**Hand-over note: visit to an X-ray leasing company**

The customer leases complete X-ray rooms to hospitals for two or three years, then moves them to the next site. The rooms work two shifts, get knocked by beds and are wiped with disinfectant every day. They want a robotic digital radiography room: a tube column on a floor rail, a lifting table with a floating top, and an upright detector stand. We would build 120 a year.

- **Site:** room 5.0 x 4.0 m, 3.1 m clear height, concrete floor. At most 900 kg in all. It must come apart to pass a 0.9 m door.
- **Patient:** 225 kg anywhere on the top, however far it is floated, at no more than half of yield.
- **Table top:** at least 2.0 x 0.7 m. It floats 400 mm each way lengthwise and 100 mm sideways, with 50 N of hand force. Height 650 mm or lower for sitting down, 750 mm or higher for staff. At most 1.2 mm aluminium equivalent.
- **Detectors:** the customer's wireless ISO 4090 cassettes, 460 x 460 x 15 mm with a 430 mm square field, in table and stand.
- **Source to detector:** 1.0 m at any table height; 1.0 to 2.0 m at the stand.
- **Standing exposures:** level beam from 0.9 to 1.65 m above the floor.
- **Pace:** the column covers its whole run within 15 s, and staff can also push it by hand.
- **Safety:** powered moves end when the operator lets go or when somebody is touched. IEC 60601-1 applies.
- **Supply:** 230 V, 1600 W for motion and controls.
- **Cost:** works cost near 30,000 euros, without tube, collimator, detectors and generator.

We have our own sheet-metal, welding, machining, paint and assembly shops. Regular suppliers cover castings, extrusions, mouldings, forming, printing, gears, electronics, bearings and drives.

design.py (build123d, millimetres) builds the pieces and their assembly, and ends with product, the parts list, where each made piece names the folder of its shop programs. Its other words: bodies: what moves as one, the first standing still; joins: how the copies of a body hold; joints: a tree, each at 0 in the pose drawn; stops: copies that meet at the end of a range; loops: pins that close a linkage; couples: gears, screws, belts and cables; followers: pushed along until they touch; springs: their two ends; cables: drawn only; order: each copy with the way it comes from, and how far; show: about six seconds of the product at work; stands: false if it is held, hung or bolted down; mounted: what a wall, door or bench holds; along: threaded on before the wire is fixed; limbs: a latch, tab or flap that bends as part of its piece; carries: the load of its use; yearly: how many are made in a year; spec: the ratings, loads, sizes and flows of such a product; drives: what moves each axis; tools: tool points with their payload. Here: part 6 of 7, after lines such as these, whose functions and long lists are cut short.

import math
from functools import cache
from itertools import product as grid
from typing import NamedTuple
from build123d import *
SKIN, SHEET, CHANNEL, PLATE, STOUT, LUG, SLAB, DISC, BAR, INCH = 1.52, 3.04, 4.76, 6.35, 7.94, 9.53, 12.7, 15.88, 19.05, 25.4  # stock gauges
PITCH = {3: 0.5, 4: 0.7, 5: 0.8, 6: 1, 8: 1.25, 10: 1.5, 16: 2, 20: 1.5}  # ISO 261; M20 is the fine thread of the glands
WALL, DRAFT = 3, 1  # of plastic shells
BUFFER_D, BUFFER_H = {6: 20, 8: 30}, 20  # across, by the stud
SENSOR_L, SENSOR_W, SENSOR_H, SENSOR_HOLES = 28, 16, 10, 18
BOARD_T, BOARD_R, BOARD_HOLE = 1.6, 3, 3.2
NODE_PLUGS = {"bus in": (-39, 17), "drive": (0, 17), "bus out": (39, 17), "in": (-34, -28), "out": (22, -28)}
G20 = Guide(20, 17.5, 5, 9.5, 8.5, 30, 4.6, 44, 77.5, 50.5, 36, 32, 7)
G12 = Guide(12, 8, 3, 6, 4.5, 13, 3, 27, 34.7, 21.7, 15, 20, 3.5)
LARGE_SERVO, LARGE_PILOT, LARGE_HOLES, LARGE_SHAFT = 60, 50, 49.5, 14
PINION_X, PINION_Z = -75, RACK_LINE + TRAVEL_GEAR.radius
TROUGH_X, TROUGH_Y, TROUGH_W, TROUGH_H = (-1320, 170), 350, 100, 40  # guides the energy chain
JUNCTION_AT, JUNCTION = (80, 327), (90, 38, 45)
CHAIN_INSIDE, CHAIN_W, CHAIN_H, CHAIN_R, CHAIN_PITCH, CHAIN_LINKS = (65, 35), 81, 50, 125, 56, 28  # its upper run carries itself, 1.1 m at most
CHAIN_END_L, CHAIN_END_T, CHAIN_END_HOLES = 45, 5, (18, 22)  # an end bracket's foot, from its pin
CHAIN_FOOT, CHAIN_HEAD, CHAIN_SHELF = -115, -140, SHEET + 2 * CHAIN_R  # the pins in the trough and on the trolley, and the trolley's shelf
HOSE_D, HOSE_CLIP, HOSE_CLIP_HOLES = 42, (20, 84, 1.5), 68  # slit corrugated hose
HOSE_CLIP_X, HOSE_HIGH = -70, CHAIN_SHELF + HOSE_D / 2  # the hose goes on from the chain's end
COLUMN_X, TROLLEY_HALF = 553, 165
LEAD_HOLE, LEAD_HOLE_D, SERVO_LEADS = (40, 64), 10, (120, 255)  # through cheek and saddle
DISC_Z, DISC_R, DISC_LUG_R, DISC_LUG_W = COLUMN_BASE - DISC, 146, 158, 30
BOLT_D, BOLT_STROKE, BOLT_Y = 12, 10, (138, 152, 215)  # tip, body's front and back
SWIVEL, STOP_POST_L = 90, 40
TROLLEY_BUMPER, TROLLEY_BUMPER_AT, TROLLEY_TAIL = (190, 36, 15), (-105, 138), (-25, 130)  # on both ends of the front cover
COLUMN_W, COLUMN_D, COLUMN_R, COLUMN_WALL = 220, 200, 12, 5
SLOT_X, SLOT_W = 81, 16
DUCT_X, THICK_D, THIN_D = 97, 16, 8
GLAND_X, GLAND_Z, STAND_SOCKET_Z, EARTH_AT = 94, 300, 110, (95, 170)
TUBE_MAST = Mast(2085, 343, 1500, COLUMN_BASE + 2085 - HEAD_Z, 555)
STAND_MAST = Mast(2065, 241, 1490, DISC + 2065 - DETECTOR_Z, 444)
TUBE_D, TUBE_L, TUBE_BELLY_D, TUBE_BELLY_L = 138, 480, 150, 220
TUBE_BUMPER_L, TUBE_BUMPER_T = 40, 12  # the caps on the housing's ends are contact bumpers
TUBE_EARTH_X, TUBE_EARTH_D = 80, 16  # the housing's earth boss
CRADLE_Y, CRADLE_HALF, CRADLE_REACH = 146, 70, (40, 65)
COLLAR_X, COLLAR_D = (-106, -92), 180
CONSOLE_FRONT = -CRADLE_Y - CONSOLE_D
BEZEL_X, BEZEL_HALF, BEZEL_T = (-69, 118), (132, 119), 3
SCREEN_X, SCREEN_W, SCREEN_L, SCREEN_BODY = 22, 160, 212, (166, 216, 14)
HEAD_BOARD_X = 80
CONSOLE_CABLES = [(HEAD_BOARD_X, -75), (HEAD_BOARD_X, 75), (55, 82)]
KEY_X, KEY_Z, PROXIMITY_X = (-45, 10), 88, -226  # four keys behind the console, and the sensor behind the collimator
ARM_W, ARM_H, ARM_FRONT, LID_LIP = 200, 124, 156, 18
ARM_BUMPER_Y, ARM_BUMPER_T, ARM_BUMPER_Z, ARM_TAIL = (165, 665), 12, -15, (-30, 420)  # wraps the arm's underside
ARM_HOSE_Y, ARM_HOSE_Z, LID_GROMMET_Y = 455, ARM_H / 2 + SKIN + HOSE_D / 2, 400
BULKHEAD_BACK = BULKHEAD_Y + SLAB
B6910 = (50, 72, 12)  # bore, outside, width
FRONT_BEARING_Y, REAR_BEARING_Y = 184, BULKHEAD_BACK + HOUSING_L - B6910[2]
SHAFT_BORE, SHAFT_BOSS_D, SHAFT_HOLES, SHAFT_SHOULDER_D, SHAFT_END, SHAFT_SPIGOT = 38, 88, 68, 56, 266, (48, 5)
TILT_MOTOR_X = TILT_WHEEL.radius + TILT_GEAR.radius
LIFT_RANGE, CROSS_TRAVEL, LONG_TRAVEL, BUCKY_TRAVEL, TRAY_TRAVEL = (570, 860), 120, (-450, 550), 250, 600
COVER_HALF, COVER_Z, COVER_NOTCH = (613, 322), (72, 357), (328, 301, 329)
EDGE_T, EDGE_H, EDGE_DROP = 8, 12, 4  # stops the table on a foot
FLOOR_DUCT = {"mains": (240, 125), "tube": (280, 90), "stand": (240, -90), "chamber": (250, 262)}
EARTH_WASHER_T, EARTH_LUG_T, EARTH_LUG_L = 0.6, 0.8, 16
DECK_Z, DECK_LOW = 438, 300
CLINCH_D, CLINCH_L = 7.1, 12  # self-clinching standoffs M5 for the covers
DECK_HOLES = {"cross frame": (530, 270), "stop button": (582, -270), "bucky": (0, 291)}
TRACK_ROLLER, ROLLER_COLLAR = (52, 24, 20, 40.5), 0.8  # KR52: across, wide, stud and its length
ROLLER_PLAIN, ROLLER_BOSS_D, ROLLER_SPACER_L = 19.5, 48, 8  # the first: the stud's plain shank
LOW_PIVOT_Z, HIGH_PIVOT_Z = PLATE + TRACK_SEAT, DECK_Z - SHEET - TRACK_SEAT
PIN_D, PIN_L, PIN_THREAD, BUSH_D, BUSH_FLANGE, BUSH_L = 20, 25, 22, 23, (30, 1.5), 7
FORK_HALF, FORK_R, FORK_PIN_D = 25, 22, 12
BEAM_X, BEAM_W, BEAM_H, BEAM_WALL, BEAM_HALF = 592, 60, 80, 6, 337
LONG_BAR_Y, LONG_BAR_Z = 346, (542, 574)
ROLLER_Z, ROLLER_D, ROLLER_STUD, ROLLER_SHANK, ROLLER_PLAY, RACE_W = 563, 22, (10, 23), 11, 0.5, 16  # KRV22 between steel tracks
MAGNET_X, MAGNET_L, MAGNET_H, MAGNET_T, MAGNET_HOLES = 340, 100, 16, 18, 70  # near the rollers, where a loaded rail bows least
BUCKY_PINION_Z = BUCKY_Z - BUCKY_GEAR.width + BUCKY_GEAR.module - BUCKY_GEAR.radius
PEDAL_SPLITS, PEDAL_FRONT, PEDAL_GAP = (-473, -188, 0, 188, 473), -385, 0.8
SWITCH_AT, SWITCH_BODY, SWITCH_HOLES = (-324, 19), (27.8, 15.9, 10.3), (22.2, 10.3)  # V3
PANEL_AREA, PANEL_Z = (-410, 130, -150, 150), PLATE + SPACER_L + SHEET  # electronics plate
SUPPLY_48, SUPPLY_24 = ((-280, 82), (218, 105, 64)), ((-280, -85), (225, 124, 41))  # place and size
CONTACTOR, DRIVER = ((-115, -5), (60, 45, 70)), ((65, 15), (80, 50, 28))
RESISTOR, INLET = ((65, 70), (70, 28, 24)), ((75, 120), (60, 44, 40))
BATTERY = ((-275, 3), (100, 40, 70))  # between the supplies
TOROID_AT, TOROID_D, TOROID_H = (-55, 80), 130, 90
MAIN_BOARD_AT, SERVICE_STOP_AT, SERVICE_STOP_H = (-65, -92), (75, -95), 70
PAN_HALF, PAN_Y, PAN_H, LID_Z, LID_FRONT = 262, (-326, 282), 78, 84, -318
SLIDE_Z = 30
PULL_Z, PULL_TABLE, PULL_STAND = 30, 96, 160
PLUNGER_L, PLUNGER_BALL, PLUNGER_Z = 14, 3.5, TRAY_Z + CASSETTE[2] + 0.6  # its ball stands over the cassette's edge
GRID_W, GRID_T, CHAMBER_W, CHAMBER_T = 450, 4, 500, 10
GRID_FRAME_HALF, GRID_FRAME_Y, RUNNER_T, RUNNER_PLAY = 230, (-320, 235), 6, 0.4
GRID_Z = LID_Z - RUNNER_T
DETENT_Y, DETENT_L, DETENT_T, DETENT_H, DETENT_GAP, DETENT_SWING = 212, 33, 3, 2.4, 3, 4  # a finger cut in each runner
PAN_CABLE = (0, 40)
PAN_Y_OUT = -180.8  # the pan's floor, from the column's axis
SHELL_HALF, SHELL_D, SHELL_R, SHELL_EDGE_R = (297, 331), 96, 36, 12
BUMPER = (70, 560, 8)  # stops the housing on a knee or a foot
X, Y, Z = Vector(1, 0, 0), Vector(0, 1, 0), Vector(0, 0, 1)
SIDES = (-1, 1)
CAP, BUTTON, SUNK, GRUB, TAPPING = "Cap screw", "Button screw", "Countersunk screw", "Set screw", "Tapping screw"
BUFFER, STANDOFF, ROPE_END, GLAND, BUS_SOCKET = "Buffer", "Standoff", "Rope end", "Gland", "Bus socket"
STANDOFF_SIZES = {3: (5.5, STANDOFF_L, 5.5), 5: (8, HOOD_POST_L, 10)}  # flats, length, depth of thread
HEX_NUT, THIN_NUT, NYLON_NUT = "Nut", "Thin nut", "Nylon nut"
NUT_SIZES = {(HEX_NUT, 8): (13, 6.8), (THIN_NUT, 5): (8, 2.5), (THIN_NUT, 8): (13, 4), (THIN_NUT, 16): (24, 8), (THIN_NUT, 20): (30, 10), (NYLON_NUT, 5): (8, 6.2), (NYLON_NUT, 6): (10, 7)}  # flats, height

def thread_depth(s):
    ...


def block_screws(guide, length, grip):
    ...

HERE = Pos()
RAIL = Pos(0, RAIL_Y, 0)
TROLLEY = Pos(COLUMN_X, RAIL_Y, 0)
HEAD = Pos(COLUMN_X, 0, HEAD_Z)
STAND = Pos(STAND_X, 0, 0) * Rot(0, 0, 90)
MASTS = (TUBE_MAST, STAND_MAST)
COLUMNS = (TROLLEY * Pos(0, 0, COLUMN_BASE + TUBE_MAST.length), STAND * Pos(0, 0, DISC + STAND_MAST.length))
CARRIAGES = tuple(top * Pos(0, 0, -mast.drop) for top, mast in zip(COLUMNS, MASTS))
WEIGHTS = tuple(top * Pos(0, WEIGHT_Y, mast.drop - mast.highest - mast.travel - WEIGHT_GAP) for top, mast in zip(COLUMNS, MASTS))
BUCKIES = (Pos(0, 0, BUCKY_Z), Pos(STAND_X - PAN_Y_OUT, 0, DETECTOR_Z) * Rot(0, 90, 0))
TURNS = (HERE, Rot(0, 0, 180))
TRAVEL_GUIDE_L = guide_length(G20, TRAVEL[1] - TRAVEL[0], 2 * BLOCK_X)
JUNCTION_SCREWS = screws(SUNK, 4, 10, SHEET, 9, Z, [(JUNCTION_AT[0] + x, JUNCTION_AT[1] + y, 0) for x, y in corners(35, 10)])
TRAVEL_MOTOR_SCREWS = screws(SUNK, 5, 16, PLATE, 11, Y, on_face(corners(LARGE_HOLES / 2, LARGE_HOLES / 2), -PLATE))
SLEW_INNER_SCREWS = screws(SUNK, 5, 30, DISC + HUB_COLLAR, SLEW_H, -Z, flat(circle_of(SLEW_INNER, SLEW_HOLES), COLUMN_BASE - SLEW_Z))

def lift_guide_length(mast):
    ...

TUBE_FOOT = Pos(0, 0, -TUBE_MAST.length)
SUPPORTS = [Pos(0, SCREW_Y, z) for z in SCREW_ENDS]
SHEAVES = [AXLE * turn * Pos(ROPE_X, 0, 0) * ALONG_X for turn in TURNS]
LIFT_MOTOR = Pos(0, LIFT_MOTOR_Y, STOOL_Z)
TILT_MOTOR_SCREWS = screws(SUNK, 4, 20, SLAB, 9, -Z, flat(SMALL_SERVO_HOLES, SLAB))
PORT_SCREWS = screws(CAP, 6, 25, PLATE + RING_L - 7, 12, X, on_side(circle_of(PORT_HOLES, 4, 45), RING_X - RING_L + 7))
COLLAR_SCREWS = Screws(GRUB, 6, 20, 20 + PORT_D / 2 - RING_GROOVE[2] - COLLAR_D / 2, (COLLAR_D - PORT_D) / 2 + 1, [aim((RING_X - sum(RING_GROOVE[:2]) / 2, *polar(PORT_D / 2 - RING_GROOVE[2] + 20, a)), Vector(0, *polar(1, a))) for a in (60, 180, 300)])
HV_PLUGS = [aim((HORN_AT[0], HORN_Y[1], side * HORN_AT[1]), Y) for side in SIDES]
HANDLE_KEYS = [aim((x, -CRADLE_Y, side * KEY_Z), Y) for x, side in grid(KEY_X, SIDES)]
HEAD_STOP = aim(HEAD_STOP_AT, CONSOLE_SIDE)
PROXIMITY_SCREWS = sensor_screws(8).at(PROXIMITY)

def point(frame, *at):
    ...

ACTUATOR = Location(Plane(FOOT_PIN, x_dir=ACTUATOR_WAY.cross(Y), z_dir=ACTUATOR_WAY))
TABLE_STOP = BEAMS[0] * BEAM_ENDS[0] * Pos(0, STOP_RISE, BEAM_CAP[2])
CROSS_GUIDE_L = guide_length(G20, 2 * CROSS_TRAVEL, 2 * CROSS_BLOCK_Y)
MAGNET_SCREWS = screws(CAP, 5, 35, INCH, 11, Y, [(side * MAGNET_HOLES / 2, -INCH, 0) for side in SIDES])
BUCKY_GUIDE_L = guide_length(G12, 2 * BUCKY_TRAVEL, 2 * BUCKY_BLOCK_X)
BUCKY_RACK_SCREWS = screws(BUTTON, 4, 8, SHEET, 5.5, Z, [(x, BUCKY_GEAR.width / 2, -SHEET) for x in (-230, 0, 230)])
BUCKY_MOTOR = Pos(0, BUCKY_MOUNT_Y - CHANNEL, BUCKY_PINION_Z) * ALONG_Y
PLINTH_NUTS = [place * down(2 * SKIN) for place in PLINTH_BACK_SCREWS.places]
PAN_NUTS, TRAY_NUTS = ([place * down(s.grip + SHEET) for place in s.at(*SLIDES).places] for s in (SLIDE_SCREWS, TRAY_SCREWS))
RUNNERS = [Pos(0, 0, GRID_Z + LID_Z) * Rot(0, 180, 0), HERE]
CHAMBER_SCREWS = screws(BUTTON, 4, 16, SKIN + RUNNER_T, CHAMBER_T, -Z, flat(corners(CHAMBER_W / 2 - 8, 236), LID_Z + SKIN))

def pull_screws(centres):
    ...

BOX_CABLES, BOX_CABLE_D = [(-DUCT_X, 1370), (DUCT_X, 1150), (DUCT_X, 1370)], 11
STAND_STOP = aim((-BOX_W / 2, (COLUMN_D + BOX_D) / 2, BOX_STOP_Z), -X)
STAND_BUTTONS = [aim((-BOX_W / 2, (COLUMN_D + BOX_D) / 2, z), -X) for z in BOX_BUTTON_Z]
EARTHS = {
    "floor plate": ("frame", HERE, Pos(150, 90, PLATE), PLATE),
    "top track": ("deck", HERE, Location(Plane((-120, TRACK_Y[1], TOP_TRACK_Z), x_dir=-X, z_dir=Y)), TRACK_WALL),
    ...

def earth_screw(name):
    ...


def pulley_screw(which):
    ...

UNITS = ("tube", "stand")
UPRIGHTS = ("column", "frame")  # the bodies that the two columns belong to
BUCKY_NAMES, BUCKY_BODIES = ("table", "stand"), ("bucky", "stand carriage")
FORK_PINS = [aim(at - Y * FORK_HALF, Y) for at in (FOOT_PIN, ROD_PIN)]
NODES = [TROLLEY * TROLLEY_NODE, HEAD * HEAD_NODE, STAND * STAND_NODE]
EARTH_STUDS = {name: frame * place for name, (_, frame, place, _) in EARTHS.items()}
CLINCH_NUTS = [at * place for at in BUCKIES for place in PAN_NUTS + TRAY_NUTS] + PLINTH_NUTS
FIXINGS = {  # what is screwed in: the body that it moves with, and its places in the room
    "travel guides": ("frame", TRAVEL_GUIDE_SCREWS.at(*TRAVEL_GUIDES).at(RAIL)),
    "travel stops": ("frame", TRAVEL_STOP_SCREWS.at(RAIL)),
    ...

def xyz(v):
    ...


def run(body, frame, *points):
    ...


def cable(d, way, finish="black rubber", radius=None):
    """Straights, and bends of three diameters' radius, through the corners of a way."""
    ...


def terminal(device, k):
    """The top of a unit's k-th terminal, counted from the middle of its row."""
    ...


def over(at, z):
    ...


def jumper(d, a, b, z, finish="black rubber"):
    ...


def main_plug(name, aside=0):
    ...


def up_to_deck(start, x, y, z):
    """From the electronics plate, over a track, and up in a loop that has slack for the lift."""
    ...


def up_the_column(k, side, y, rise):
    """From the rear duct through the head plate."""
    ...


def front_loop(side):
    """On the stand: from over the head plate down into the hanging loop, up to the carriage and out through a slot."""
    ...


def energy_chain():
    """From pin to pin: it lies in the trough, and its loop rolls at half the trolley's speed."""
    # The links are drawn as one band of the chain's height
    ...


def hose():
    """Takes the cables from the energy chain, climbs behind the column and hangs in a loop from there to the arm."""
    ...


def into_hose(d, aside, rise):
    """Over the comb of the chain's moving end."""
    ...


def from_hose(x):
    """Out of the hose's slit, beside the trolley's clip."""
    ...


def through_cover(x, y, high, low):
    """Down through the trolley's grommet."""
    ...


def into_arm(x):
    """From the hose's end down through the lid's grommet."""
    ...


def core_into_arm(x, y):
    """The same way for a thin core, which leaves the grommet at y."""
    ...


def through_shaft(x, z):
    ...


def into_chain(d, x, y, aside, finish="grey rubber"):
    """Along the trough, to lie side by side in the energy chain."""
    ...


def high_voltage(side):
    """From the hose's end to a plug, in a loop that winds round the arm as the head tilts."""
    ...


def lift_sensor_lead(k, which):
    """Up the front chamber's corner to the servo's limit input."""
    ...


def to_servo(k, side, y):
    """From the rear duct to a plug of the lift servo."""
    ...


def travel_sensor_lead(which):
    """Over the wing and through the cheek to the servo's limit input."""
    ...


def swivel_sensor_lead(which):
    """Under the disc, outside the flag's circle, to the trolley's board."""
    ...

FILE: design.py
def key_lead(k):
    """From a key behind the console to the head's board."""
    (x, _, z), aside = HANDLE_KEYS[k].position, 3.5 * k - 7
    return cable(3, run("head", HEAD, (x, -CRADLE_Y - 24, z), (x, -184, z)) + from_node(1, "in", aside, 13)[::-1])


def head_bumper_lead(way, aside):
    """Through its grommet to the stop pins of the head's board."""
    x, z = CONSOLE_CABLES[2]
    return cable(3, way + run("head", HEAD, (x + aside, -118, z), (x + aside, -184, z)) + from_node(1, "in", 12 + aside / 2, 13)[::-1], SIGNAL)


def trolley_bumper_lead(side):
    """Between the stop post and the swivel's sensor to the stop pins of the trolley's board."""
    (y, z), lane, end = TROLLEY_TAIL, side * (DISC_R - 2), node_plug(0, "in", 12 + 2 * side)
    return cable(3, run("trolley", TROLLEY, (side * (TROLLEY_HALF + SKIN), y, z), (lane, y, z), (lane, 165, z), (lane, 205, 151)) + run("trolley", HERE, over(end, 151), end), SIGNAL)


def pedal_lead(k):
    x, y, end = PEDAL_SPLITS[k] + SHEET / 2 + 5, -270 + 5 * k, main_plug("in", 5 * k - 10)
    return cable(4, run("frame", HERE, (x, SWITCH_AT[0] + SWITCH_BODY[0] / 2 + 7, SWITCH_AT[1] - 4.75), (x, y, 11), (end[0], y, 11), (end[0], y, 84), over(end, 84), end))


def magnet_leads(turn, last):
    """From a rail brake through the two magnets of that side, and on to the other brake."""
    x, y = BEAM_X - G20.block_w / 2, LONG_BAR_Y - INCH - 12
    leads = [[(side * x, 15, LEAD_Z), (side * LEAD_X, 15, LEAD_Z), (side * LEAD_X, y, ROLLER_Z), (side * (MAGNET_X + 1.5), y, ROLLER_Z), (side * (MAGNET_X + 1.5), LONG_BAR_Y, ROLLER_Z)] for side in SIDES[last:]]
    leads.append([(side * (MAGNET_X - 1.5), at, ROLLER_Z) for side, at in ((-1, LONG_BAR_Y), (-1, y), (1, y), (1, LONG_BAR_Y))])
    return [cable(3, run("cross frame", turn, *lead)) for lead in leads]


def to_chamber(k, y):
    """Round the back of the tray to the ion chamber."""
    z = GRID_Z - CHAMBER_T / 2
    return run(BUCKY_BODIES[k], BUCKIES[k], (14, y, 14), (14, y, z), (14, CHAMBER_W / 2, z))


def table_chamber_lead():
    (u, v), (x, y) = FLOOR_DUCT["chamber"], DECK_HOLES["bucky"]
    way = run("frame", HERE, (u, v, 0), (u, v, 110), (x - 300, v, 110), (x - 300, v, 190)) + run("deck", HERE, (x - 300, v, 332), (x, v, 332), (x, v, 380), (x, y, 400), (x, y, DECK_Z + 27))
    return cable(6, way + run("bucky", BUCKIES[0], (200, y, 14), (200, y + 37, 14)) + to_chamber(0, y + 37))


def node_plug(k, name, aside=0, above=0):
    x, y = NODE_PLUGS[name]
    return tuple(point(NODES[k], x + aside, y, BOARD_T + PLUG_H + above))


def from_node(k, name, aside, above):
    return run(("trolley", "head", "frame")[k], HERE, node_plug(k, name, aside), node_plug(k, name, aside, above))


def from_box(name, aside, hole):
    """From the stand's board through a hole into the column's rear duct."""
    x, z = BOX_CABLES[hole]
    return from_node(2, name, aside, 36) + run("frame", STAND, (x, COLUMN_D / 2 + 58, z), (x, DUCT_Y, z))


def stand_chamber_lead():
    way = run("frame", STAND, (-GLAND_X, COLUMN_D / 2 + 20, STAND_SOCKET_Z), (-DUCT_X, DUCT_Y, STAND_SOCKET_Z), (-DUCT_X, 58, 400)) + up_the_column(1, -1, 58, 80) + front_loop(-1)
    way += run("stand carriage", CARRIAGES[1], (PAN_CABLE[1], -135, 0)) + run("stand carriage", BUCKIES[1], (*PAN_CABLE, 22), (14, 100, 22))
    return cable(6, way + to_chamber(1, 305))


def bumper_lead():
    """It crosses to the other slot under the cap, so that each loop hangs alone."""
    edge = SHELL_HALF[0] + BUMPER[2] / 2
    way = from_box("in", 12, 0) + up_the_column(1, -1, DUCT_Y, 150) + run("frame", COLUMNS[1], (-DUCT_X, -30, 150), (DUCT_X, -30, 150)) + front_loop(1)[1:]
    return cable(4, way + run("stand carriage", BUCKIES[1], (edge, SLOT_X, PAN_Y_OUT + 135), (edge, SLOT_X, 1)), SIGNAL)


def to_box_switch(d, place, deep, name, aside):
    end = STAND * place * Pos(0, 0, -deep)
    return cable(d, from_node(2, name, aside, 20) + run("frame", end, (0, 0, -25), (0, 0, 0)))


def earth_lead(name, way):
    """It ends in the lug of that earth stud."""
    return cable(3, way + run(EARTHS[name][0], EARTH_STUDS[name], *((EARTH_LUG_L + x, 0, EARTH_WASHER_T + 2.25) for x in (19, 0))), EARTH)


PLUG_H, DUCT_Y, LEAD_X, LEAD_Z = 12, 72, 522, 544
HOSE_MOUTH, HOSE_END = CHAIN_HEAD + CHAIN_END_L, ARM_HOSE_Y - HOSE_CLIP[0] / 2
TOROID_TOP = [(TOROID_AT[0] + x, TOROID_AT[1] + y, PANEL_Z + TOROID_H) for x, y in ((30, 20), (-30, 20), (-20, -30))]
EDGE_X, EDGE_Z = COVER_HALF[0] - SKIN - EDGE_T, COVER_Z[0] + EDGE_H / 2 - 1
SERVO_TOP = PINION_Z + LARGE_SERVO / 2
SIGNAL, EARTH = "grey rubber", "green rubber"

BASE_CABLES = [
    jumper(9, (*FLOOR_DUCT["mains"], 0), terminal(INLET, 1), 75),
    earth_lead("floor plate", run("frame", HERE, terminal(INLET, 0), over(terminal(INLET, 0), 56), (185, 90, 56))),
    jumper(7, terminal(INLET, -1), TOROID_TOP[0], 132),
    jumper(7, TOROID_TOP[1], terminal(SUPPLY_48, 3), 132),
    jumper(7, TOROID_TOP[2], terminal(SUPPLY_24, -2.5), 150),
    jumper(9, terminal(SUPPLY_48, -3), terminal(CONTACTOR, 1), 118),
    jumper(6, terminal(SUPPLY_24, 3.5), terminal(CONTACTOR, -1), 100),
    jumper(5, terminal(SUPPLY_24, 0.5), main_plug("supply", -6), 66),
    jumper(6, terminal(SUPPLY_24, 1.5), terminal(BATTERY, -0.5), 95),
    jumper(6, terminal(CONTACTOR, 0), terminal(DRIVER, 0), 100),
    jumper(5, terminal(CONTACTOR, 1), terminal(RESISTOR, -0.5), 120),
    jumper(8, terminal(CONTACTOR, -1), main_plug("supply", 8), 92),
    jumper(4, main_plug("stop", 7), terminal(CONTACTOR, 0), 76, SIGNAL),
    jumper(5, main_plug("out", 9), terminal(DRIVER, -1), 122, SIGNAL),
    cable(4, run("frame", HERE, main_plug("stop", -7), over(main_plug("stop", -7), 60), (20, -140, 60), (SERVICE_STOP_AT[0], -140, 55), (SERVICE_STOP_AT[0], SERVICE_STOP_AT[1] - 10, 55)), SIGNAL),
    jumper(10, main_plug("tube"), (*FLOOR_DUCT["tube"], 0), 140),
    cable(THIN_D, run("frame", HERE, main_plug("stand"), over(main_plug("stand"), 75), (40, -50, 75), (175, -50, 75), (*FLOOR_DUCT["stand"], 75), (*FLOOR_DUCT["stand"], 0))),
    cable(7, run("frame", HERE, terminal(DRIVER, 1), over(terminal(DRIVER, 1), 70), (300, 60, 70)) + run("actuator", ACTUATOR, (-60, -70, 55), (-60, -32, 55))),
    cable(4, run("frame", HERE, terminal(DRIVER, -1), over(terminal(DRIVER, -1), 54)) + run("frame", FORK_PINS[0], (0, 0, 80), (0, 0, 2 * FORK_HALF + 0.3 * FORK_PIN_D)), SIGNAL),
    *map(pedal_lead, range(4)),
]
DECK_CABLES = [
    cable(5, up_to_deck(main_plug("stop", 0), -30, -263, 96)[:-1] + run("deck", HERE, (0, -263, 345), (480, -263, 400), (*DECK_HOLES["stop button"], 400), (*DECK_HOLES["stop button"], TABLE_STOP.position.Z), tuple(point(TABLE_STOP, -12, 0, -WALL - 40))), SIGNAL),
    cable(7, up_to_deck(main_plug("table"), 0, -254, 110) + run("deck", HERE, (0, -154, 332), (0, -154, BUCKY_PINION_Z), tuple(point(BUCKY_MOTOR, 0, 0, -165)))),
    cable(5, up_to_deck(main_plug("out", -9), 20, 256, 122)[:-1] + run("deck", HERE, (-20, 256, 415), (*DECK_HOLES["cross frame"], 400), (*DECK_HOLES["cross frame"], 456), (LEAD_X, -130, 456))
          + run("cross frame", HERE, (LEAD_X, -130, LEAD_Z), (LEAD_X, -15, LEAD_Z), (BEAM_X - G20.block_w / 2, -15, LEAD_Z))),
    earth_lead("top track", up_to_deck(terminal(INLET, 0), 100, 250, 92)[:-2] + run("deck", HERE, (-200, 250, HIGH_PIVOT_Z))),
    *magnet_leads(TURNS[0], False), *magnet_leads(TURNS[1], True), table_chamber_lead(),
    cable(4, up_to_deck(main_plug("in", 11), -60, -245, 104)[:-2] + run("deck", HERE, (-360, -245, 385), (-589, -278, 385), (-589, -278, EDGE_Z), (-EDGE_X, -278, EDGE_Z)), SIGNAL),
    cable(4, run("deck", HERE, (-EDGE_X, -20, EDGE_Z), (-589, -20, EDGE_Z), (-589, 20, EDGE_Z), (-EDGE_X, 20, EDGE_Z)), SIGNAL),
]
TUBE_CABLES = [  # what lies inside the energy chain and the hose is not drawn
    energy_chain(), hose(), *map(high_voltage, SIDES),
    *(into_chain(d, TROUGH_X[1], TROUGH_Y + y, aside) for d, y, aside in ((THICK_D, 7, -3), (THICK_D, 24, 15), (THIN_D, 37, 28))),
    into_chain(10, JUNCTION_AT[0] - JUNCTION[0] / 2, JUNCTION_AT[1], JUNCTION_AT[1] - TROUGH_Y, "black rubber"),
    into_hose(THICK_D, -9, 5), into_hose(THICK_D, 9, 5), into_hose(THIN_D, 6, -9), into_hose(10, -5, -9),
    *map(trolley_bumper_lead, SIDES),
    *map(travel_sensor_lead, (0, 1)), *map(swivel_sensor_lead, (0, 1, 2)), lift_sensor_lead(0, 0), lift_sensor_lead(0, 1),
    earth_lead("rail base", run("frame", RAIL, (JUNCTION_AT[0], JUNCTION_AT[1] - JUNCTION[1] / 2, 44), (JUNCTION_AT[0], 295, 44), (JUNCTION_AT[0], 295, 2), (-1330, 295, 2))),
    earth_lead("saddle", from_hose(2) + through_cover(0, 8, HOSE_HIGH, 140) + run("trolley", TROLLEY, (-40, 205, 140), (-20, 228, 130), (40, 228, 121))),
    earth_lead("tube column", from_hose(5) + run("trolley", TROLLEY, (-60, 280, HOSE_HIGH), (0, 280, 640)) + run("column", COLUMNS[0] * TUBE_FOOT, (65, 150, 456), (65, 150, 225))),
    cable(10, from_hose(8) + through_cover(6, 0, HOSE_HIGH, 133) + run("trolley", HERE, node_plug(0, "bus in", 0, -5))),
    cable(THIN_D, run("trolley", HERE, node_plug(0, "bus out", 0, -5)) + through_cover(-7, 0, HOSE_HIGH - 12, 134)[::-1] + from_hose(4)),
    cable(THIN_D, run("trolley", HERE, node_plug(0, "drive", 0, 2)) + run("trolley", TROLLEY, (-60, 250, 149), (SERVO_LEADS[0] - 5, 250, 149), (SERVO_LEADS[0] - 5, 250, SERVO_TOP))),
    cable(THIN_D, run("trolley", TROLLEY, (SERVO_LEADS[0] + 4, 258, SERVO_TOP), (SERVO_LEADS[0] + 4, 258, 140), (0, 232, 140), (-45, 195, 134)) + through_cover(0, -7, 330, 134)[::-1] + run("trolley", TROLLEY, (-40, 270, 640))
          + run("column", COLUMNS[0] * TUBE_FOOT, (GLAND_X, 200, 470), (GLAND_X, 200, GLAND_Z), (DUCT_X, DUCT_Y, GLAND_Z)) + to_servo(0, 1, DUCT_Y)),
    cable(4, run("trolley", HERE, node_plug(0, "out", -9, -2)) + run("trolley", TROLLEY, (-90, 266, 140), (6, 266, 136), (6, BOLT_Y[2], 136))),
    cable(3, run("trolley", HERE, node_plug(0, "in", -9, -2)) + run("trolley", TROLLEY, (-6, 280, 136), (-6, BOLT_Y[2], 136)), SIGNAL),

    cable(THIN_D, into_arm(-5) + run("tube carriage", HEAD, (-5, 280, 9)) + run("head", HEAD, (-5, TUBE_BELLY_D / 2, 9)), "grey rubber"),
    cable(THIN_D, into_arm(5) + run("tube carriage", HEAD, (TILT_MOTOR_X + 8, LID_GROMMET_Y, 9), (TILT_MOTOR_X + 8, BULKHEAD_BACK + 165, 9))),
    cable(THIN_D, run("tube carriage", HEAD, (TILT_MOTOR_X - 8, BULKHEAD_BACK + 165, -8), (TILT_MOTOR_X - 8, 400, -8), (5, 400, -8), (5, 280, -8))
          + run("head", HEAD, (5, 110, -8), (100, 100, 40), (100, -80, 72), (HEAD_BOARD_X, -115, 75), (HEAD_BOARD_X, -178, 75)) + run("head", HERE, node_plug(1, "bus in", 0, 3))),
    cable(5, run("head", HERE, node_plug(1, "out", 0, -4)) + run("head", HEAD, (0, -167, -22), (0, CONSOLE_FRONT + BEZEL_T + SCREEN_BODY[2], -22))),
    cable(6, run("head", HERE, node_plug(1, "out", 9, 0)) + run("head", HEAD, (HEAD_BOARD_X + 2, -172, -75), (HEAD_BOARD_X + 2, -120, -75), (-60, -120, -90), (-90, -70, -90), (COLLAR_X[0], -70, -90))),
    *map(key_lead, range(len(HANDLE_KEYS))),
    cable(3, from_node(1, "in", 15.5, 13) + run("head", HEAD, (40, -178, 38)) + run("head", HEAD * HEAD_STOP, (0, 0, -WALL - 55), (0, 0, -WALL - 40)), SIGNAL),
    earth_lead("arm", core_into_arm(-4, -9) + run("tube carriage", HEAD, (-72, 340, 25))),
    earth_lead("cradle", core_into_arm(0, -9) + through_shaft(6, 10) + run("head", HEAD, (52, 112, 13))),
    earth_lead("tube housing", core_into_arm(4, -9) + through_shaft(13, 2) + run("head", HEAD, (TUBE_EARTH_X + 3, 95, 0))),
    earth_lead("handle", core_into_arm(0, 9) + through_shaft(9, 6) + run("head", HEAD, (108, 100, 18), (108, -100, 18), (62, -120, 15))),
    *(head_bumper_lead(run("head", HEAD, (0, -TUBE_D / 2, side * (TUBE_L / 2 - TUBE_BUMPER_L + 5)), (0, -82, side * (TUBE_L / 2 - TUBE_BUMPER_L + 5)), *way), 3.5 * side)
      for side, way in ((-1, [(48, -84, -110), (48, -84, 60)]), (1, [(45, -84, 120)]))),
    head_bumper_lead(run("tube carriage", HEAD, (*ARM_TAIL, -ARM_H / 2), (*ARM_TAIL, -10)) + through_shaft(-9, -7) + run("head", HEAD, (114, 96, -20), (114, -96, 50)), 0),
    cable(3, run("head", HEAD, (PROXIMITY_X + SENSOR_L / 2, 105, 0), (-150, 105, 0), (-99, 106, -102), (-99, -110, -102), (-60, -130, -95), (HEAD_BOARD_X - 3.5, -130, -75), (HEAD_BOARD_X - 3.5, -184, -75))
          + from_node(1, "in", 7, 13)[::-1], SIGNAL),
]
STAND_CABLES = [
    earth_lead("stand column", run("frame", STAND, (GLAND_X, COLUMN_D / 2 + 12, 121), (GLAND_X, COLUMN_D / 2 + 12, 150), (GLAND_X - 22, COLUMN_D / 2 + 3, 180), (GLAND_X - 22, COLUMN_D / 2 + 3, DISC + EARTH_AT[1] + EARTH_LUG_L + 19))),
    cable(THIN_D, run("frame", STAND, (GLAND_X, COLUMN_D / 2 + 20, STAND_SOCKET_Z), (DUCT_X, DUCT_Y, STAND_SOCKET_Z)) + from_box("bus in", 0, 1)[::-1]),
    cable(THIN_D, from_box("drive", 0, 2) + to_servo(1, 1, DUCT_Y)),
    stand_chamber_lead(), bumper_lead(), lift_sensor_lead(1, 0), lift_sensor_lead(1, 1),
    to_box_switch(4, STAND_STOP, SKIN + 40, "in", -8), to_box_switch(3, STAND_BUTTONS[0], 24, "in", 0), to_box_switch(3, STAND_BUTTONS[1], 24, "in", 6),
]


# ================================================================ the product
STEEL, STRONG_STEEL, SHEET_STEEL, GEAR_STEEL, STAINLESS = "mild steel S235", "structural steel S355", "steel DC01", "steel C45", "stainless steel 304"
PROFILE, ALLOY, ALLOY_SHEET = "aluminium 6063-T6", "aluminium 6061-T6", "aluminium 5052-H32"
WHITE, PALE, GREY, BLACK, GREEN = "#e2dfe2 paint", "#d0cdd1 paint", "#8f8c90 paint", "#1b1b1d paint", "#35b44a paint"
ZINC, BLACKENED, BRIGHT = "zinc steel", "blackened steel", "aluminium"

MADE = {  # material and finish: the pieces made of them
    (PROFILE, PALE): ("Rail base", "Rail cover", "Tube column", "Tube strip"),
    (PROFILE, WHITE): ("Stand column", "Stand strip"),
    (PROFILE, GREEN): ("Long pedal", "Short pedal"),
    (ALLOY, "#b4b1b5 paint"): ("Side rail", "End trim"),
    (ALLOY, BRIGHT): ("Pedestal", "Sheave", "Tilt housing", "Strip cleat"),
    (ALLOY, WHITE): ("Housing back", "Grip socket"),
    (ALLOY_SHEET, BRIGHT): ("Electronics plate", "Drip hood", "Tray", "Cassette stop", "Grid frame"),
    (ALLOY_SHEET, BLACK): ("Bucky pan", "Bucky lid"),
    (ALLOY_SHEET, WHITE): ("Table tray front", "Stand tray front", "Arm lid"),
    (STEEL, ZINC): ("Cap bracket", "Trough", "Swivel hub", "Detent disc", "Sheave axle", "Foot plate", "Box base", "Carriage plate", "Carriage ear", "Nut shelf",
                    "Stop block", "Limit flag", "Swivel flag", "Travel motor plate"),
    (STRONG_STEEL, ZINC): ("Cross bar", "Long bar", "Cross dog"),
    (STRONG_STEEL, "chrome"): ("Overhead grip",),
    (STRONG_STEEL, BLACK): ("Base track", "Top track", "Inner arm", "Outer arm", "Inner tie", "Outer tie", "Roller boss"),
    (STEEL, BLACK): ("Wing", "Cheek", "Saddle", "Hose bracket", "Stop post", "Head plate", "Axle post", "Motor stool", "Tube counterweight", "Stand counterweight", "Floor plate", "Base lug", "Foot lug", "Cover post",
                     "Pedal lug", "Kick bar", "Rod lug", "Track lug", "Deck", "Bucky motor plate"),
    (STEEL, WHITE): ("Root plate", "Arm", "Bulkhead", "Nose plate", "Cradle", "Cradle rib", "Console plate", "Loop handle", "Beam", "Detector bracket", "Outrigger", "Hose hanger", "Cross stop"),
    (SHEET_STEEL, PALE): ("Front trolley cover", "Rear trolley cover", "Plinth", "Plinth back", "Frame band"),
    (SHEET_STEEL, WHITE): ("Upper cover", "Box lid"),
    ("galvanised steel DX51D", ZINC): ("Stop bracket", "Brake strip"),
    (GEAR_STEEL, BLACKENED): ("Travel pinion", "Tilt pinion", "Bucky pinion", "Tilt shaft"),
    (STAINLESS, STAINLESS): ("Pedal rod", "Pedal spring", "Side grip"),
    ("stainless spring steel 301", STAINLESS): ("Roller track",),
    ("brass C360", "brass"): ("Port ring",),
    ("ABS", "#e6e3e6 plastic"): ("Column cap", "Foot cover", "Detector shell", "Shell post", "Beam cap", "Stop cap"),
    ("ABS", "#8f8c90 plastic"): ("Rail cap",),
    ("PA12", WHITE): ("Console shell",),
    ("acrylic", "black plastic"): ("Bezel",),
    ("acetal (POM)", "white plastic"): ("Weight shoe", "Top glide", "Pinion guard", "Grid grip", "Grid runner", "Cassette fence", "Cassette jaw"),
    ("acetal (POM)", "black plastic"): ("Stand grid grip",),
    ("TPU", "black plastic"): ("Top stop",),
    ("FR4", "green plastic"): ("Main board", "Node board"),
}


def thread(male, d, pitch, start, end):
    return {"male": male, "d": d, "pitch": pitch, "from": xyz(start), "to": xyz(end)}


def holes(*patterns):
    return [thread(False, s.d, PITCH[s.d], point(at, 0, 0, -s.grip), point(at, 0, 0, -s.grip - thread_depth(s))) for s in patterns for at in s.places]


def stud(d, pitch, length):
    return [thread(True, d, pitch, (0, 0, 0), (0, 0, -length))]


def bought(name, material, finish, grams, threads=None):
    return {"bought": name, "material": material, "finish": finish, "grams": round(grams, 1), **({"threads": threads} if threads else {})}


def steel(name, grams, threads=None):
    return bought(name, "steel", "steel", grams, threads)


def fastener(s):
    standard = {CAP: "ISO4762 M", BUTTON: "ISO7380 M", SUNK: "ISO10642 M", GRUB: "ISO4026 M", TAPPING: "TAPPING "}
    if s.kind in standard:
        return {"bought": f"{standard[s.kind]}{s.d}x{s.length}"}
    if s[:2] in NUT_SIZES:  # those on the rollers' studs have fine threads
        return {"bought": {HEX_NUT: "ISO4032", THIN_NUT: "ISO4035", NYLON_NUT: "ISO7040"}[s.kind] + f" M{s.d}" + {20: "x1.5"}.get(s.d, "")}
    male = stud(s.d, PITCH[s.d], s.length)
    if s.kind == BUFFER:
        return bought(f"rubber buffer {BUFFER_D[s.d]} x {BUFFER_H} with M{s.d} stud", "rubber", "black rubber", {6: 14, 8: 30}[s.d], male)
    if s.kind == STANDOFF:
        _, high, deep = STANDOFF_SIZES[s.d]
        return bought(f"hexagon standoff M{s.d} x {high}, male-female", "brass", "brass", {3: 1.7, 5: 74}[s.d], male + [thread(False, s.d, PITCH[s.d], (0, 0, high), (0, 0, high - deep))])
    return {ROPE_END: steel(f"swaged stud terminal M8 x {s.length} for 4 mm wire rope, with locking patch", 14 + 0.4 * s.length, male),
            GLAND: bought("cable gland M20 x 1.5", "PA6", "grey plastic", 9, male),
            BUS_SOCKET: bought("hybrid panel socket M20 x 1.5, 2 poles 20 A and 6 for signals, keyed", "brass", "nickel", 30, male)}[s.kind]


TRAVEL_SERVO = "integrated servo motor 48 V 200 W 3000 rpm with brake, absolute encoder, CANopen and 20:1 right-angle gearbox"
LIFT_SERVO = "integrated servo motor 48 V 200 W 3000 rpm with brake, absolute encoder and CANopen"
GEARED_SERVO = "integrated servo motor 48 V 100 W 3000 rpm with brake, absolute encoder, CANopen and 50:1 planetary gearbox"
BALL_SCREW = "ball screw set 20 x 20 with nut and two bearing supports"
LINEAR_ACTUATOR = "linear actuator 24 V 10000 N 9 mm/s, self-locking, with end switches and Hall encoder"
SLEW_BEARING, SOLENOID = "crossed roller bearing 80 x 165 x 22, bolted", "spring-return solenoid bolt 24 V 8 W with bolt-home switch, 12 mm pin, 10 mm stroke"
STOP_SWITCH, MICROSWITCH, BALL_SLIDE = "emergency stop button 22 mm, 2 NC, 24 V 3 A", "microswitch V3 with lever, 24 V 1 A", "three-part full-extension ball bearing slide 45 x 600 with hold-in detent, 40 kg"
COLLIMATOR = "X-ray collimator 150 kV with 24 V 10 W LED field lamp"
BOUGHT = {
    "Junction box": bought("junction box with a keyed hybrid socket for the bus, 48 V 40 A, and an earth terminal", "aluminium", GREY, 260, holes(JUNCTION_SCREWS)),
    "Chain end": bought(f"end bracket of an energy chain {CHAIN_INSIDE[0]} x {CHAIN_INSIDE[1]} inside, R{CHAIN_R}, {CHAIN_LINKS} links of {CHAIN_PITCH} with snap-open bars", "PA6-GF30", "black plastic", 70),
    "Hose clip": bought("saddle clip for 42 mm corrugated hose", "steel", ZINC, 34),
    "Travel guide": steel(f"profile rail size 20 x {TRAVEL_GUIDE_L}", 2.21 * TRAVEL_GUIDE_L),
    "Tube guide": steel(f"profile rail size 20 x {lift_guide_length(TUBE_MAST)}", 2.21 * lift_guide_length(TUBE_MAST)),
    "Stand guide": steel(f"profile rail size 20 x {lift_guide_length(STAND_MAST)}", 2.21 * lift_guide_length(STAND_MAST)),
    "Cross guide": steel(f"profile rail size 20 x {CROSS_GUIDE_L}", 2.21 * CROSS_GUIDE_L),
    "Bucky guide": steel(f"miniature profile rail size 12 x {BUCKY_GUIDE_L}", 0.65 * BUCKY_GUIDE_L),
    "Guide block": steel("ball guide block size 20", 300, holes(block_screws(G20, 0, 0))),
    "Bucky block": steel("miniature ball guide block size 12", 34, holes(block_screws(G12, 0, 0))),
    "Rail brake": steel("rail brake for size 20 rail, spring-closed, 24 V 10 W, 650 N", 380, holes(block_screws(G20, 0, 0))),
    "Travel rack": steel("gear rack module 2, 20 x 20, hardened", 6000),
    "Bucky rack": steel("gear rack module 1, 10 x 10", 360, holes(BUCKY_RACK_SCREWS)),
    "Limit sensor": bought("flat inductive sensor 24 V 10 mA, PNP, NC, sensing 4 mm to the side", "PBT", "black plastic", 12),
    "Proximity sensor": bought("miniature ultrasonic proximity switch 24 V 20 mA, PNP, NC, sensing 20 to 150 mm from its end", "PBT", "black plastic", 12),
    "Travel servo": bought(TRAVEL_SERVO, "aluminium", BLACK, 3300, holes(TRAVEL_MOTOR_SCREWS)),
    "Travel servo shaft": steel(TRAVEL_SERVO, 80),
    "Lift servo": bought(LIFT_SERVO, "aluminium", BLACK, 1500),
    "Lift servo shaft": steel(LIFT_SERVO, 45),
    "Geared servo": bought(GEARED_SERVO, "aluminium", BLACK, 1150, holes(TILT_MOTOR_SCREWS)),
    "Geared servo shaft": steel(GEARED_SERVO, 38),
    "Swivel outer ring": steel(SLEW_BEARING, 1450),
    "Swivel inner ring": steel(SLEW_BEARING, 1150, holes(SLEW_INNER_SCREWS)),
    "Lock solenoid": bought(SOLENOID, "steel", ZINC, 380),
    "Lock bolt": steel(SOLENOID, 35),
    "Grommet": bought("rubber grommet for a 32 mm hole", "rubber", "black rubber", 3),
    "Small grommet": bought("rubber grommet for a 16 mm hole", "rubber", "black rubber", 1.2),
    "Ball screw": steel(BALL_SCREW, 4900),
    "Ball nut": steel(BALL_SCREW, 420),
    "Screw support": bought(BALL_SCREW, "steel", BLACKENED, 480),
    "Sheave outer ring": {"bought": "BEARING 6201"},
    "Sheave inner ring": {"bought": "BEARING 6201"},
    "Tilt outer ring": steel("ball bearing 6910-2RS, 50 x 72 x 12", 80),
    "Tilt inner ring": steel("ball bearing 6910-2RS, 50 x 72 x 12", 50),
    "Lock nut": steel("self-locking shaft nut KM10, M50 x 1.5", 140, [thread(False, 50, 1.5, (0, 0, 0), (0, 0, 11))]),
    "Axle sleeve": steel("spacer sleeve 12.2 x 16 x 13", 8.6),
    "Nose spacer": steel("spacer sleeve 4.5 x 8 x 22", 6),
    "Spacer": bought("spacer sleeve 5.5 x 10 x 8", "aluminium", BRIGHT, 1.2),
    "Cover standoff": {"bought": f"STANDOFF M5x{CLINCH_L}"},
    "Safety edge": bought("safety edge 8 x 12, self-adhesive, NC, 24 V 1 A", "rubber", "black rubber", 190),
    "Housing bumper": bought("safety bumper 70 x 8, self-adhesive, NC, 24 V 1 A", "rubber", "#d9d6d9 plastic", 300),
    "Trolley bumper": bought("safety bumper 36 x 15, self-adhesive, NC, 24 V 1 A", "rubber", "#d9d6d9 plastic", 60),
    "Arm bumper": bought("safety bumper, foam 12 thick on a switching mat, made to shape, self-adhesive, NC, 24 V 1 A", "foam", "#e2dfe2 plastic", 450),
    "Tube bumper": bought("safety bumper, foam 12 thick on a switching mat, made as a cap, NC, 24 V 1 A", "foam", "#d0cdd1 plastic", 90),
    "Clinch nut": {"bought": "CLINCH M4"},
    "Foot spacer": bought("spacer sleeve 5.5 x 10 x 27", "aluminium", BRIGHT, 4),
    "Earth lug": bought("ring terminal M5 for the protective earth, 2.5 mm2", "copper", "tin", 1.5),
    "Earth lock washer": bought("serrated lock washer DIN 6798 A 5.3", "spring steel", ZINC, 0.3),
    "Roller spacer": steel(f"spacer ring 20.5 x 36 x {ROLLER_SPACER_L}", 43),
    "Screw pulley": bought("timing pulley HTD 5M, 36 teeth, bore 12 with keyway", "aluminium", BRIGHT, 130, holes(pulley_screw(0))),
    "Servo pulley": bought("timing pulley HTD 5M, 20 teeth, bore 12 with keyway", "aluminium", BRIGHT, 36, holes(pulley_screw(1))),
    "Lift belt": {**bought("timing belt HTD 360-5M-15", "rubber", "black rubber", 20), "flexible": True},
    "X-ray tube": bought("rotating-anode X-ray tube in its housing, 150 kV, 0.6/1.2 mm foci, with thermal switch", "aluminium", PALE, 16000,
                         holes(PORT_SCREWS, earth_screw("tube housing")) + [thread(False, 40, 1.5, point(at, 0, 0, 0), point(at, 0, 0, -25)) for at in HV_PLUGS]),
    "High-voltage plug": bought("three-pin plug 75 kV with ring nut, potted on its cable", "aluminium", WHITE, 260, stud(40, 1.5, 20)),
    "Collimator": bought(COLLIMATOR, "steel", "#68666a paint", 7000, holes(COLLAR_SCREWS, PROXIMITY_SCREWS)),
    "Collimator knob": bought(COLLIMATOR, "ABS", "#a5a3a7 plastic", 20),
    "Touch screen": bought("touch panel 10.4 inch, 24 V 12 W, with CAN", "glass", "#dfe3ea plastic", 700),
    "Push-on clip": bought("push-on retaining clip for a 6 mm shaft", "spring steel", BLACKENED, 0.4),
    "Pedal switch": bought(MICROSWITCH, "PBT", "black plastic", 6),
    "Switch lever": steel(MICROSWITCH, 0.4),
    "Drive supply": bought("enclosed power supply 230 V to 48 V 1000 W, 65 A peak for 5 s", "aluminium", BRIGHT, 1600),
    "Control supply": bought("enclosed power supply 230 V to 24 V 600 W", "aluminium", BRIGHT, 1000),
    "Contactor": bought("safety contactor, 3 poles 50 A DC, coil 24 V 4 W", "PA6", "grey plastic", 330),
    "Actuator driver": bought("DC motor driver 24 V 15 A with Hall input, 4 to 20 mA input and CAN", "aluminium", BLACK, 140),
    "Brake resistor": bought("shunt regulator with braking resistor, 54 V 50 W", "aluminium", BRIGHT, 110),
    "Buffer battery": bought("buffer module 24 V 20 A with lithium iron phosphate battery 1.1 Ah, charged at 0.4 A, off after 5 minutes", "aluminium", BLACK, 600),
    "Mains inlet": bought("mains terminal unit 230 V 10 A with two-pole switch, fuses, filter and cord clamp", "steel", ZINC, 260),
    "Transformer": bought("toroidal isolating transformer 230 V, 1600 VA short-time, with thermal fuse", "copper", "black plastic", 6500),
    "Transformer nut": {"bought": "ISO4032 M6"},
    "Stop collar": bought(STOP_SWITCH, "PA6", "#d9d6d9 plastic", 12, stud(22, 1, 14)),
    "Stop button": bought(STOP_SWITCH, "PA6", "#d8203c plastic", 8),
    "Stop contacts": bought(STOP_SWITCH, "PA6", "black plastic", 18, [thread(False, 22, 1, (0, 0, 0), (0, 0, -14))]),
    "Push button": bought("push button 16 mm, NO, 24 V 1 A", "stainless steel", "#8f8c90 paint", 14, stud(16, 1, 24)),
    "Button nut": steel("panel nut M16 x 1", 3, [thread(False, 16, 1, (0, 0, 0), (0, 0, 3))]),
    "Bush": bought("flanged composite bush 20 x 23 x 7", "bronze", "bronze", 8),
    "Pivot shim": steel("shim ring DIN 988, 20 x 28, picked from 0.1 to 2", 1.9),
    "Pivot screw": bought(f"shoulder screw ISO 7379, 20 x {PIN_L}, M16, with locking patch", "alloy steel", BLACKENED, 162, stud(16, 2, PIN_THREAD)),
    "Fork pin": bought("shoulder screw ISO 7379, 12 x 50, M10", "alloy steel", BLACKENED, 68, stud(10, 1.5, 16)),
    "Load pin": bought("load-measuring shoulder pin 12 x 50, M10, 10 kN, 1%, with a 24 V amplifier for 4 to 20 mA in its lead", "stainless steel", "steel", 68, stud(10, 1.5, 16)),
    "Fork nut": {"bought": "ISO7040 M10"},
    "Track roller": steel("stud track roller KR52, M20 x 1.5, with locking patch", 460, [thread(True, 20, 1.5, (0, 0, -ROLLER_PLAIN), (0, 0, -TRACK_ROLLER[3]))]),
    "Top roller": steel("full-complement stud track roller KRV22, 9 kN static, M10 x 1, with locking patch", 45, [thread(True, 10, 1, (0, 0, -ROLLER_SHANK), (0, 0, -ROLLER_STUD[1]))]),
    "Top panel": bought("radiolucent sandwich board 12 mm, carbon fibre skins on rigid foam, 0.7 mm Al, pressed to size with solid edges", "carbon fibre", "#aaa7ab plastic", 8000),
    "Actuator": bought(LINEAR_ACTUATOR, "aluminium", BLACK, 3400),
    "Actuator rod": steel(LINEAR_ACTUATOR, 1000),
    "Brake magnet": bought("electro-permanent brake magnet 600 N, its pole floating 1.5 mm, released by 24 V 6 W", "steel", ZINC, 215, holes(MAGNET_SCREWS)),
    "Grid": bought(f"anti-scatter grid 10:1, {GRID_W} x {GRID_W}", "aluminium", "#2a2a2c paint", 2000),
    "Ion chamber": bought("three-field ion chamber with preamplifier, 24 V 1 W from the generator", "aluminium", GREY, 1500, holes(CHAMBER_SCREWS)),
    "Detector": bought("wireless flat panel cassette 430 x 430, ISO 4090, with its own battery", "carbon fibre", "#2a2a2c paint", 3800),
    "Ball plunger": steel("spring ball plunger M6 x 14, 11 to 18 N, 1 mm stroke, with locking patch", 2, [thread(True, 6, 1, (0, 0, 0), (0, 0, -PLUNGER_L))]),
    "Slide channel": bought(BALL_SLIDE, "steel", ZINC, 340),
    "Slide middle": bought(BALL_SLIDE, "steel", ZINC, 260),
    "Slide runner": bought(BALL_SLIDE, "steel", ZINC, 160),
    "Table pull": bought("bow handle, 96 centres, M4", "aluminium", GREY, 45, holes(pull_screws(PULL_TABLE))),
    "Stand pull": bought("bow handle, 160 centres, M4", "aluminium", GREY, 65, holes(pull_screws(PULL_STAND))),
}
PIECES = {name: {"folder": name.lower().replace(" ", "_"), "material": material, "finish": finish} for (material, finish), names in MADE.items() for name in names}
PIECES |= BOUGHT | {s.name: fastener(s) for _, s in FIXINGS.values()}
PIECES["Tilt shaft"]["threads"] = [thread(True, 50, 1.5, (0, 0, SHAFT_END), (0, 0, REAR_BEARING_Y + B6910[2] - 1))]
PIECES["Stand grid grip"]["folder"] = PIECES["Grid grip"]["folder"]


def n(name, first=1, last=None):
    """The copies first to last of a piece."""
    return [f"{name}-{k}" for k in range(first, (last or first) + 1)]


def one(*names, k=1):
    return [f"{name}-{k}" for name in names]


def two(*names, first=1):
    return [copy for name in names for copy in n(name, first, first + 1)]


def fastener_copies():
    counts, copies = {}, {}
    for key, (_, s) in FIXINGS.items():
        before = counts.get(s.name, 0)
        counts[s.name] = before + len(s.places)
        copies[key] = n(s.name, before + 1, counts[s.name])
    return copies


FASTENERS = fastener_copies()
PEDAL_COPIES = ["Long pedal-1", "Short pedal-1", "Short pedal-2", "Long pedal-2"]
GRID_GRIPS = one("Grid grip", "Stand grid grip")
PLINTH_NUT_COPIES = n("Clinch nut", 1, len(CLINCH_NUTS))[-len(PLINTH_NUTS):]


def clinch_nuts(k):
    """Those of a bucky's pan, and those of its tray."""
    first, count = k * len(PAN_NUTS + TRAY_NUTS) + 1, len(PAN_NUTS)
    return [n("Clinch nut", start, start + count - 1) for start in (first, first + count)]


def column_bodies(k):
    unit, i, j = UNITS[k], k + 1, 2 * k + 1
    return {
        UPRIGHTS[k]: one(f"{unit.title()} column", f"{unit.title()} strip") + two(f"{unit.title()} guide") + n("Limit sensor", j + 2, j + 3) + one("Head plate", "Motor stool", "Sheave axle", "Lift servo", "Lift belt", "Column cap", "Strip cleat", k=i)
        + two("Screw support", "Pedestal", "Axle post", "Sheave inner ring", "Axle sleeve", first=j) + n("Stop block", 4 * i + 1, 4 * i + 4),
        f"{unit} carriage": one("Carriage plate", "Nut shelf", "Ball nut", k=i) + two("Carriage ear", first=j) + n("Guide block", 4 * i + 1, 4 * i + 4),
        f"{unit} weight": one(f"{unit.title()} counterweight") + two("Weight shoe", first=j),
        f"{unit} screw": one("Ball screw", "Screw pulley", k=i),
        f"{unit} rotor": one("Lift servo shaft", "Servo pulley", k=i),
        **{f"{unit} sheave {m + 1}": one("Sheave", "Sheave outer ring", k=j + m) for m in (0, 1)},
    }


def bucky_bodies(k):
    unit, i, j = BUCKY_NAMES[k], k + 1, 2 * k + 1
    return {
        BUCKY_BODIES[k]: one("Bucky pan", "Bucky lid", "Ion chamber", k=i) + two("Slide channel", "Grid runner", first=j) + clinch_nuts(k)[0],
        f"{unit} slide": n("Slide middle", j),
        f"{unit} second slide": n("Slide middle", j + 1),
        f"{unit} tray": one("Tray", "Detector", "Cassette stop", k=i) + two("Slide runner", "Cassette fence", "Cassette jaw", "Ball plunger", first=j) + one(f"{unit.title()} tray front", f"{unit.title()} pull") + clinch_nuts(k)[1],
        f"{unit} grid": one("Grid frame", "Grid", k=i) + [GRID_GRIPS[k]],
    }


def gathered(*tables):
    bodies = {}
    for table in tables:
        for body, copies in table.items():
            bodies.setdefault(body, []).extend(copies)
    return bodies


BODIES = gathered({
    "frame": one("Rail base", "Floor plate", "Foot plate"),
    "trolley": n("Guide block", 1, 4) + two("Wing", "Cheek", "Stop post", "Limit sensor", "Trolley bumper") + n("Limit sensor", 7, 9) + n("Hose clip") + n("Chain end", 2)
    + one("Saddle", "Hose bracket", "Travel motor plate", "Travel servo", "Swivel outer ring", "Lock solenoid", "Front trolley cover", "Rear trolley cover", "Grommet", "Node board"),
    "travel rotor": one("Travel servo shaft", "Travel pinion"),
    "bolt": one("Lock bolt"),
    "column": one("Swivel inner ring", "Swivel hub", "Detent disc", "Swivel flag", "Hose hanger") + n("Hose clip", 2, 3),
    "tube carriage": one("Root plate", "Outrigger", "Arm", "Arm lid", "Arm bumper", "Bulkhead", "Nose plate", "Tilt housing", "Geared servo") + n("Nose spacer", 1, 4) + two("Tilt outer ring") + n("Hose clip", 4, 5) + n("Grommet", 2),
    "tilt rotor": one("Geared servo shaft", "Tilt pinion"),
    "head": one("Tilt shaft", "Lock nut", "Cradle", "X-ray tube", "Port ring", "Collimator", "Console plate", "Loop handle", "Console shell", "Bezel", "Touch screen", "Proximity sensor")
    + two("Tilt inner ring", "High-voltage plug", "Collimator knob", "Tube bumper") + n("Cradle rib", 1, 4) + n("Node board", 2) + n("Small grommet", 4, 6) + n("Push button", 3, 6) + n("Button nut", 3, 6) + one("Stop collar", "Stop button", "Stop contacts", k=4),
    "inner scissor": two("Inner arm", "Inner tie", "Rod lug", "Roller boss", "Track roller") + n("Bush", 1, 8) + n("Fork pin") + n("Fork nut", 2),
    "outer scissor": two("Outer arm", "Outer tie", "Roller spacer") + two("Track roller", first=3) + n("Bush", 9, 12) + two("Pivot screw", "Pivot shim", first=3),
    "actuator": one("Actuator"),
    "actuator rod": one("Actuator rod"),
    "deck": one("Deck", "Bucky motor plate", "Stop cap", "Stop collar", "Stop button", "Stop contacts") + n("Top track", 1, 4) + two("Track lug", "Upper cover", "Safety edge", "Frame band", "Beam", "Cross stop", "Cross guide", "Bucky guide", "Pinion guard")
    + n("Beam cap", 1, 3) + two("Pivot screw", "Pivot shim", first=5) + n("Geared servo", 2) + n("Cover standoff", 1, 16) + n("Small grommet", 1, 3),
    "bucky rotor": n("Geared servo shaft", 2) + one("Bucky pinion"),
    "bucky": n("Bucky block", 1, 4) + one("Bucky rack"),
    "cross frame": n("Guide block", 13, 16) + two("Rail brake", "Cross bar", "Long bar") + n("Cross dog", 1, 4) + n("Brake magnet", 1, 4) + n("Top glide", 1, 4) + n("Top roller", 1, 4),
    "top": two("Side rail", "Brake strip", "End trim") + one("Top panel") + n("Top stop", 1, 4) + n("Roller track", 1, 4),
    "stand carriage": one("Detector bracket", "Housing back", "Detector shell", "Housing bumper", "Grip socket", "Overhead grip") + n("Shell post", 1, 4) + two("Side grip") + n("Small grommet", 7),
    **{f"pedal {k + 1}": [copy] for k, copy in enumerate(PEDAL_COPIES)},
    **{f"switch {k}": n("Switch lever", k) for k in range(1, 5)},
}, column_bodies(0), column_bodies(1), bucky_bodies(0), bucky_bodies(1), *({body: FASTENERS[key]} for key, (body, _) in FIXINGS.items()),
    *({body: n("Earth lug", k + 1) + two("Earth lock washer", first=2 * k + 1)} for k, (body, *_) in enumerate(EARTHS.values())))


def joined(how, host, copies):
    return [[copy, host, how] for copy in copies]


def paired(how, these, those):
    return [[a, b, how] for a, b in zip(these, those)]


JOINS = [
    *paired("weld", two("Wing"), two("Cheek")), *joined("weld", "Saddle-1", one("Hose bracket") + two("Stop post")), *paired("snap", two("Grommet"), one("Rear trolley cover", "Arm lid")),
    *(join for i in (1, 2) for join in joined("weld", f"Carriage plate-{i}", two("Carriage ear", first=2 * i - 1) + n("Nut shelf", i)) + joined("weld", f"Nut shelf-{i}", two("Carriage ear", first=2 * i - 1))
      + joined("weld", f"Head plate-{i}", two("Axle post", first=2 * i - 1) + n("Motor stool", i))),
    *paired("press", n("Sheave outer ring", 1, 4), n("Sheave", 1, 4)),
    *joined("weld", "Arm-1", one("Root plate", "Bulkhead")), ["Outrigger-1", "Root plate-1", "weld"], *joined("press", "Tilt housing-1", two("Tilt outer ring")),
    *joined("weld", "Cradle-1", n("Cradle rib", 1, 4)), *joined("glue", "X-ray tube-1", two("Tube bumper")), ["Arm bumper-1", "Arm-1", "glue"], *joined("glue", "Front trolley cover-1", two("Trolley bumper")),
    ["Loop handle-1", "Console plate-1", "weld"], *joined("glue", "Bezel-1", one("Console shell", "Touch screen")),  # by foam tape, which a line cuts for a new screen
    *joined("weld", "Floor plate-1", two("Base track", "Base lug", "Foot lug", "Cover post") + n("Pedal lug", 1, 5) + one("Kick bar")), *paired("clamp", n("Push-on clip", 1, 4), sorted(2 * two("Pedal rod"))),
    *(join for arm in two("Inner arm") for join in joined("weld", arm, two("Inner tie"))), *(join for arm in two("Outer arm") for join in joined("weld", arm, two("Outer tie"))),
    *joined("weld", "Inner tie-1", two("Rod lug")), *paired("weld", two("Roller boss"), two("Inner arm")),
    *paired("press", n("Bush", 1, 12), [f"{arm} arm-{side}" for arm in ("Inner", "Inner", "Outer") for side in (1, 1, 2, 2)]),
    *joined("weld", "Top track-3", ["Top track-4", "Track lug-1"]), *joined("weld", "Top track-2", ["Top track-1", "Track lug-2"]), ["Bucky motor plate-1", "Deck-1", "weld"],
    *joined("press", "Deck-1", n("Cover standoff", 1, 16)), *paired("glue", two("Safety edge"), two("Upper cover")),
    *(join for bar in two("Long bar") for join in joined("weld", bar, two("Cross bar"))),
    *paired("weld", two("Cross stop"), two("Beam")), *paired("weld", n("Cross dog", 1, 4), sorted(2 * two("Cross bar"))),
    *paired("glue", n("Roller track", 1, 4), sorted(2 * two("Side rail"))), *paired("glue", two("Grid"), two("Grid frame")),
    *paired("glue", two("Brake strip"), two("Side rail")), *joined("glue", "Top panel-1", two("Side rail")),
    *joined("glue", "Detector shell-1", n("Shell post", 1, 4) + one("Housing bumper")),
    *paired("snap", n("Small grommet", 1, 7), 3 * one("Deck") + 3 * one("Console plate") + n("Bucky pan", 2)),
    *(join for k in (0, 1) for host, copies in zip(one("Bucky pan", "Tray", k=k + 1), clinch_nuts(k)) for join in joined("press", host, copies)),
    *joined("press", "Plinth-1", PLINTH_NUT_COPIES),
]


def joint(name, kind, on, moves, frame, axis, limits=None, **more):
    """About or along an axis through the frame's origin, given in that frame."""
    at = frame.position
    return {"name": name, "type": kind, "on": on, "moves": moves, "at": xyz(at), "axis": xyz(point(frame, *axis) - at), **({"range": [round(v, 2) for v in limits]} if limits else {}), **more}


def lift_range(k):
    mast = MASTS[k]
    return mast.drop - mast.highest - mast.travel, mast.drop - mast.highest


# The tube comes right down only when swung clear of the top. The control knows the swivel's notch from three sensors and the bolt's switch, and the
# table's height from the actuator's encoder; over the top it keeps its distance. The Proximity sensor looks along the beam only: the tube's ends,
# the arm and the trolley carry contact bumpers, and each servo stops at 150 N over the force that its move has been taught to need.
BESIDE_TABLE = {"after": {"bolt": BOLT_STROKE, "swivel": SWIVEL}}


def column_joints(k):
    unit, body, top, (low, high) = UNITS[k], UPRIGHTS[k], COLUMNS[k], lift_range(k)
    return [
        joint(f"{unit} lift", "slide", body, f"{unit} carriage", CARRIAGES[k], Z, (low, high), **({} if k else BESIDE_TABLE)),
        joint(f"{unit} weight", "slide", body, f"{unit} weight", WEIGHTS[k], Z, (-high, -low)),
        joint(f"{unit} screw", "hinge", body, f"{unit} screw", top * SUPPORTS[0], Z),
        joint(f"{unit} rotor", "hinge", body, f"{unit} rotor", top * LIFT_MOTOR, Z),
        *(joint(f"{unit} sheave {m + 1}", "hinge", body, f"{unit} sheave {m + 1}", top * at, Z) for m, at in enumerate(SHEAVES)),
    ]


def detents(k):
    """The runners' fingers, which a pull on the grid's grip bends aside."""
    edge, root = GRID_FRAME_HALF + RUNNER_PLAY, DETENT_Y - DETENT_L + 1
    roots = [BUCKIES[k] * side * Pos(edge + DETENT_T / 2, root, GRID_Z + RUNNER_T / 2) for side in RUNNERS]
    return [{"name": f"{BUCKY_NAMES[k]} detent {m}", "of": f"Grid runner-{2 * k + m}", "box": [[edge - DETENT_H - 1, root, GRID_Z - 1], [edge + DETENT_T + 1, DETENT_Y + 5, LID_Z + 1]],
             "at": xyz(at.position), "axis": xyz(point(at, *-Z) - at.position), "range": [0, DETENT_SWING]} for m, at in enumerate(roots, 1)]


def bucky_joints(k):
    unit, body, j, half = BUCKY_NAMES[k], BUCKY_BODIES[k], 2 * k + 1, TRAY_TRAVEL / 2
    slides, grid_plane = BUCKIES[k] * Pos(0, 0, SLIDE_Z), BUCKIES[k] * Pos(0, 0, GRID_Z)
    return [
        joint(f"{unit} slide", "slide", body, f"{unit} slide", slides, -Y, (0, half), holds_by=one("Slide channel", "Slide middle", k=j)),
        joint(f"{unit} second slide", "slide", body, f"{unit} second slide", slides, -Y, (0, half), after={f"{unit} slide": half}, holds_by=one("Slide channel", "Slide middle", k=j + 1)),
        joint(f"{unit} tray", "slide", f"{unit} slide", f"{unit} tray", slides, -Y, (0, half), after={f"{unit} slide": half, f"{unit} second slide": half}, holds_by=one("Slide middle", "Slide runner", k=j)),
        joint(f"{unit} grid", "slide", body, f"{unit} grid", grid_plane, -Y, (0, GRID_FRAME_Y[1] + CHAMBER_W / 2), comes_out=True, after={limb["name"]: DETENT_SWING for limb in detents(k)},
              holds_by=n("Grid runner", j) + n("Grid frame", k + 1)),
    ]
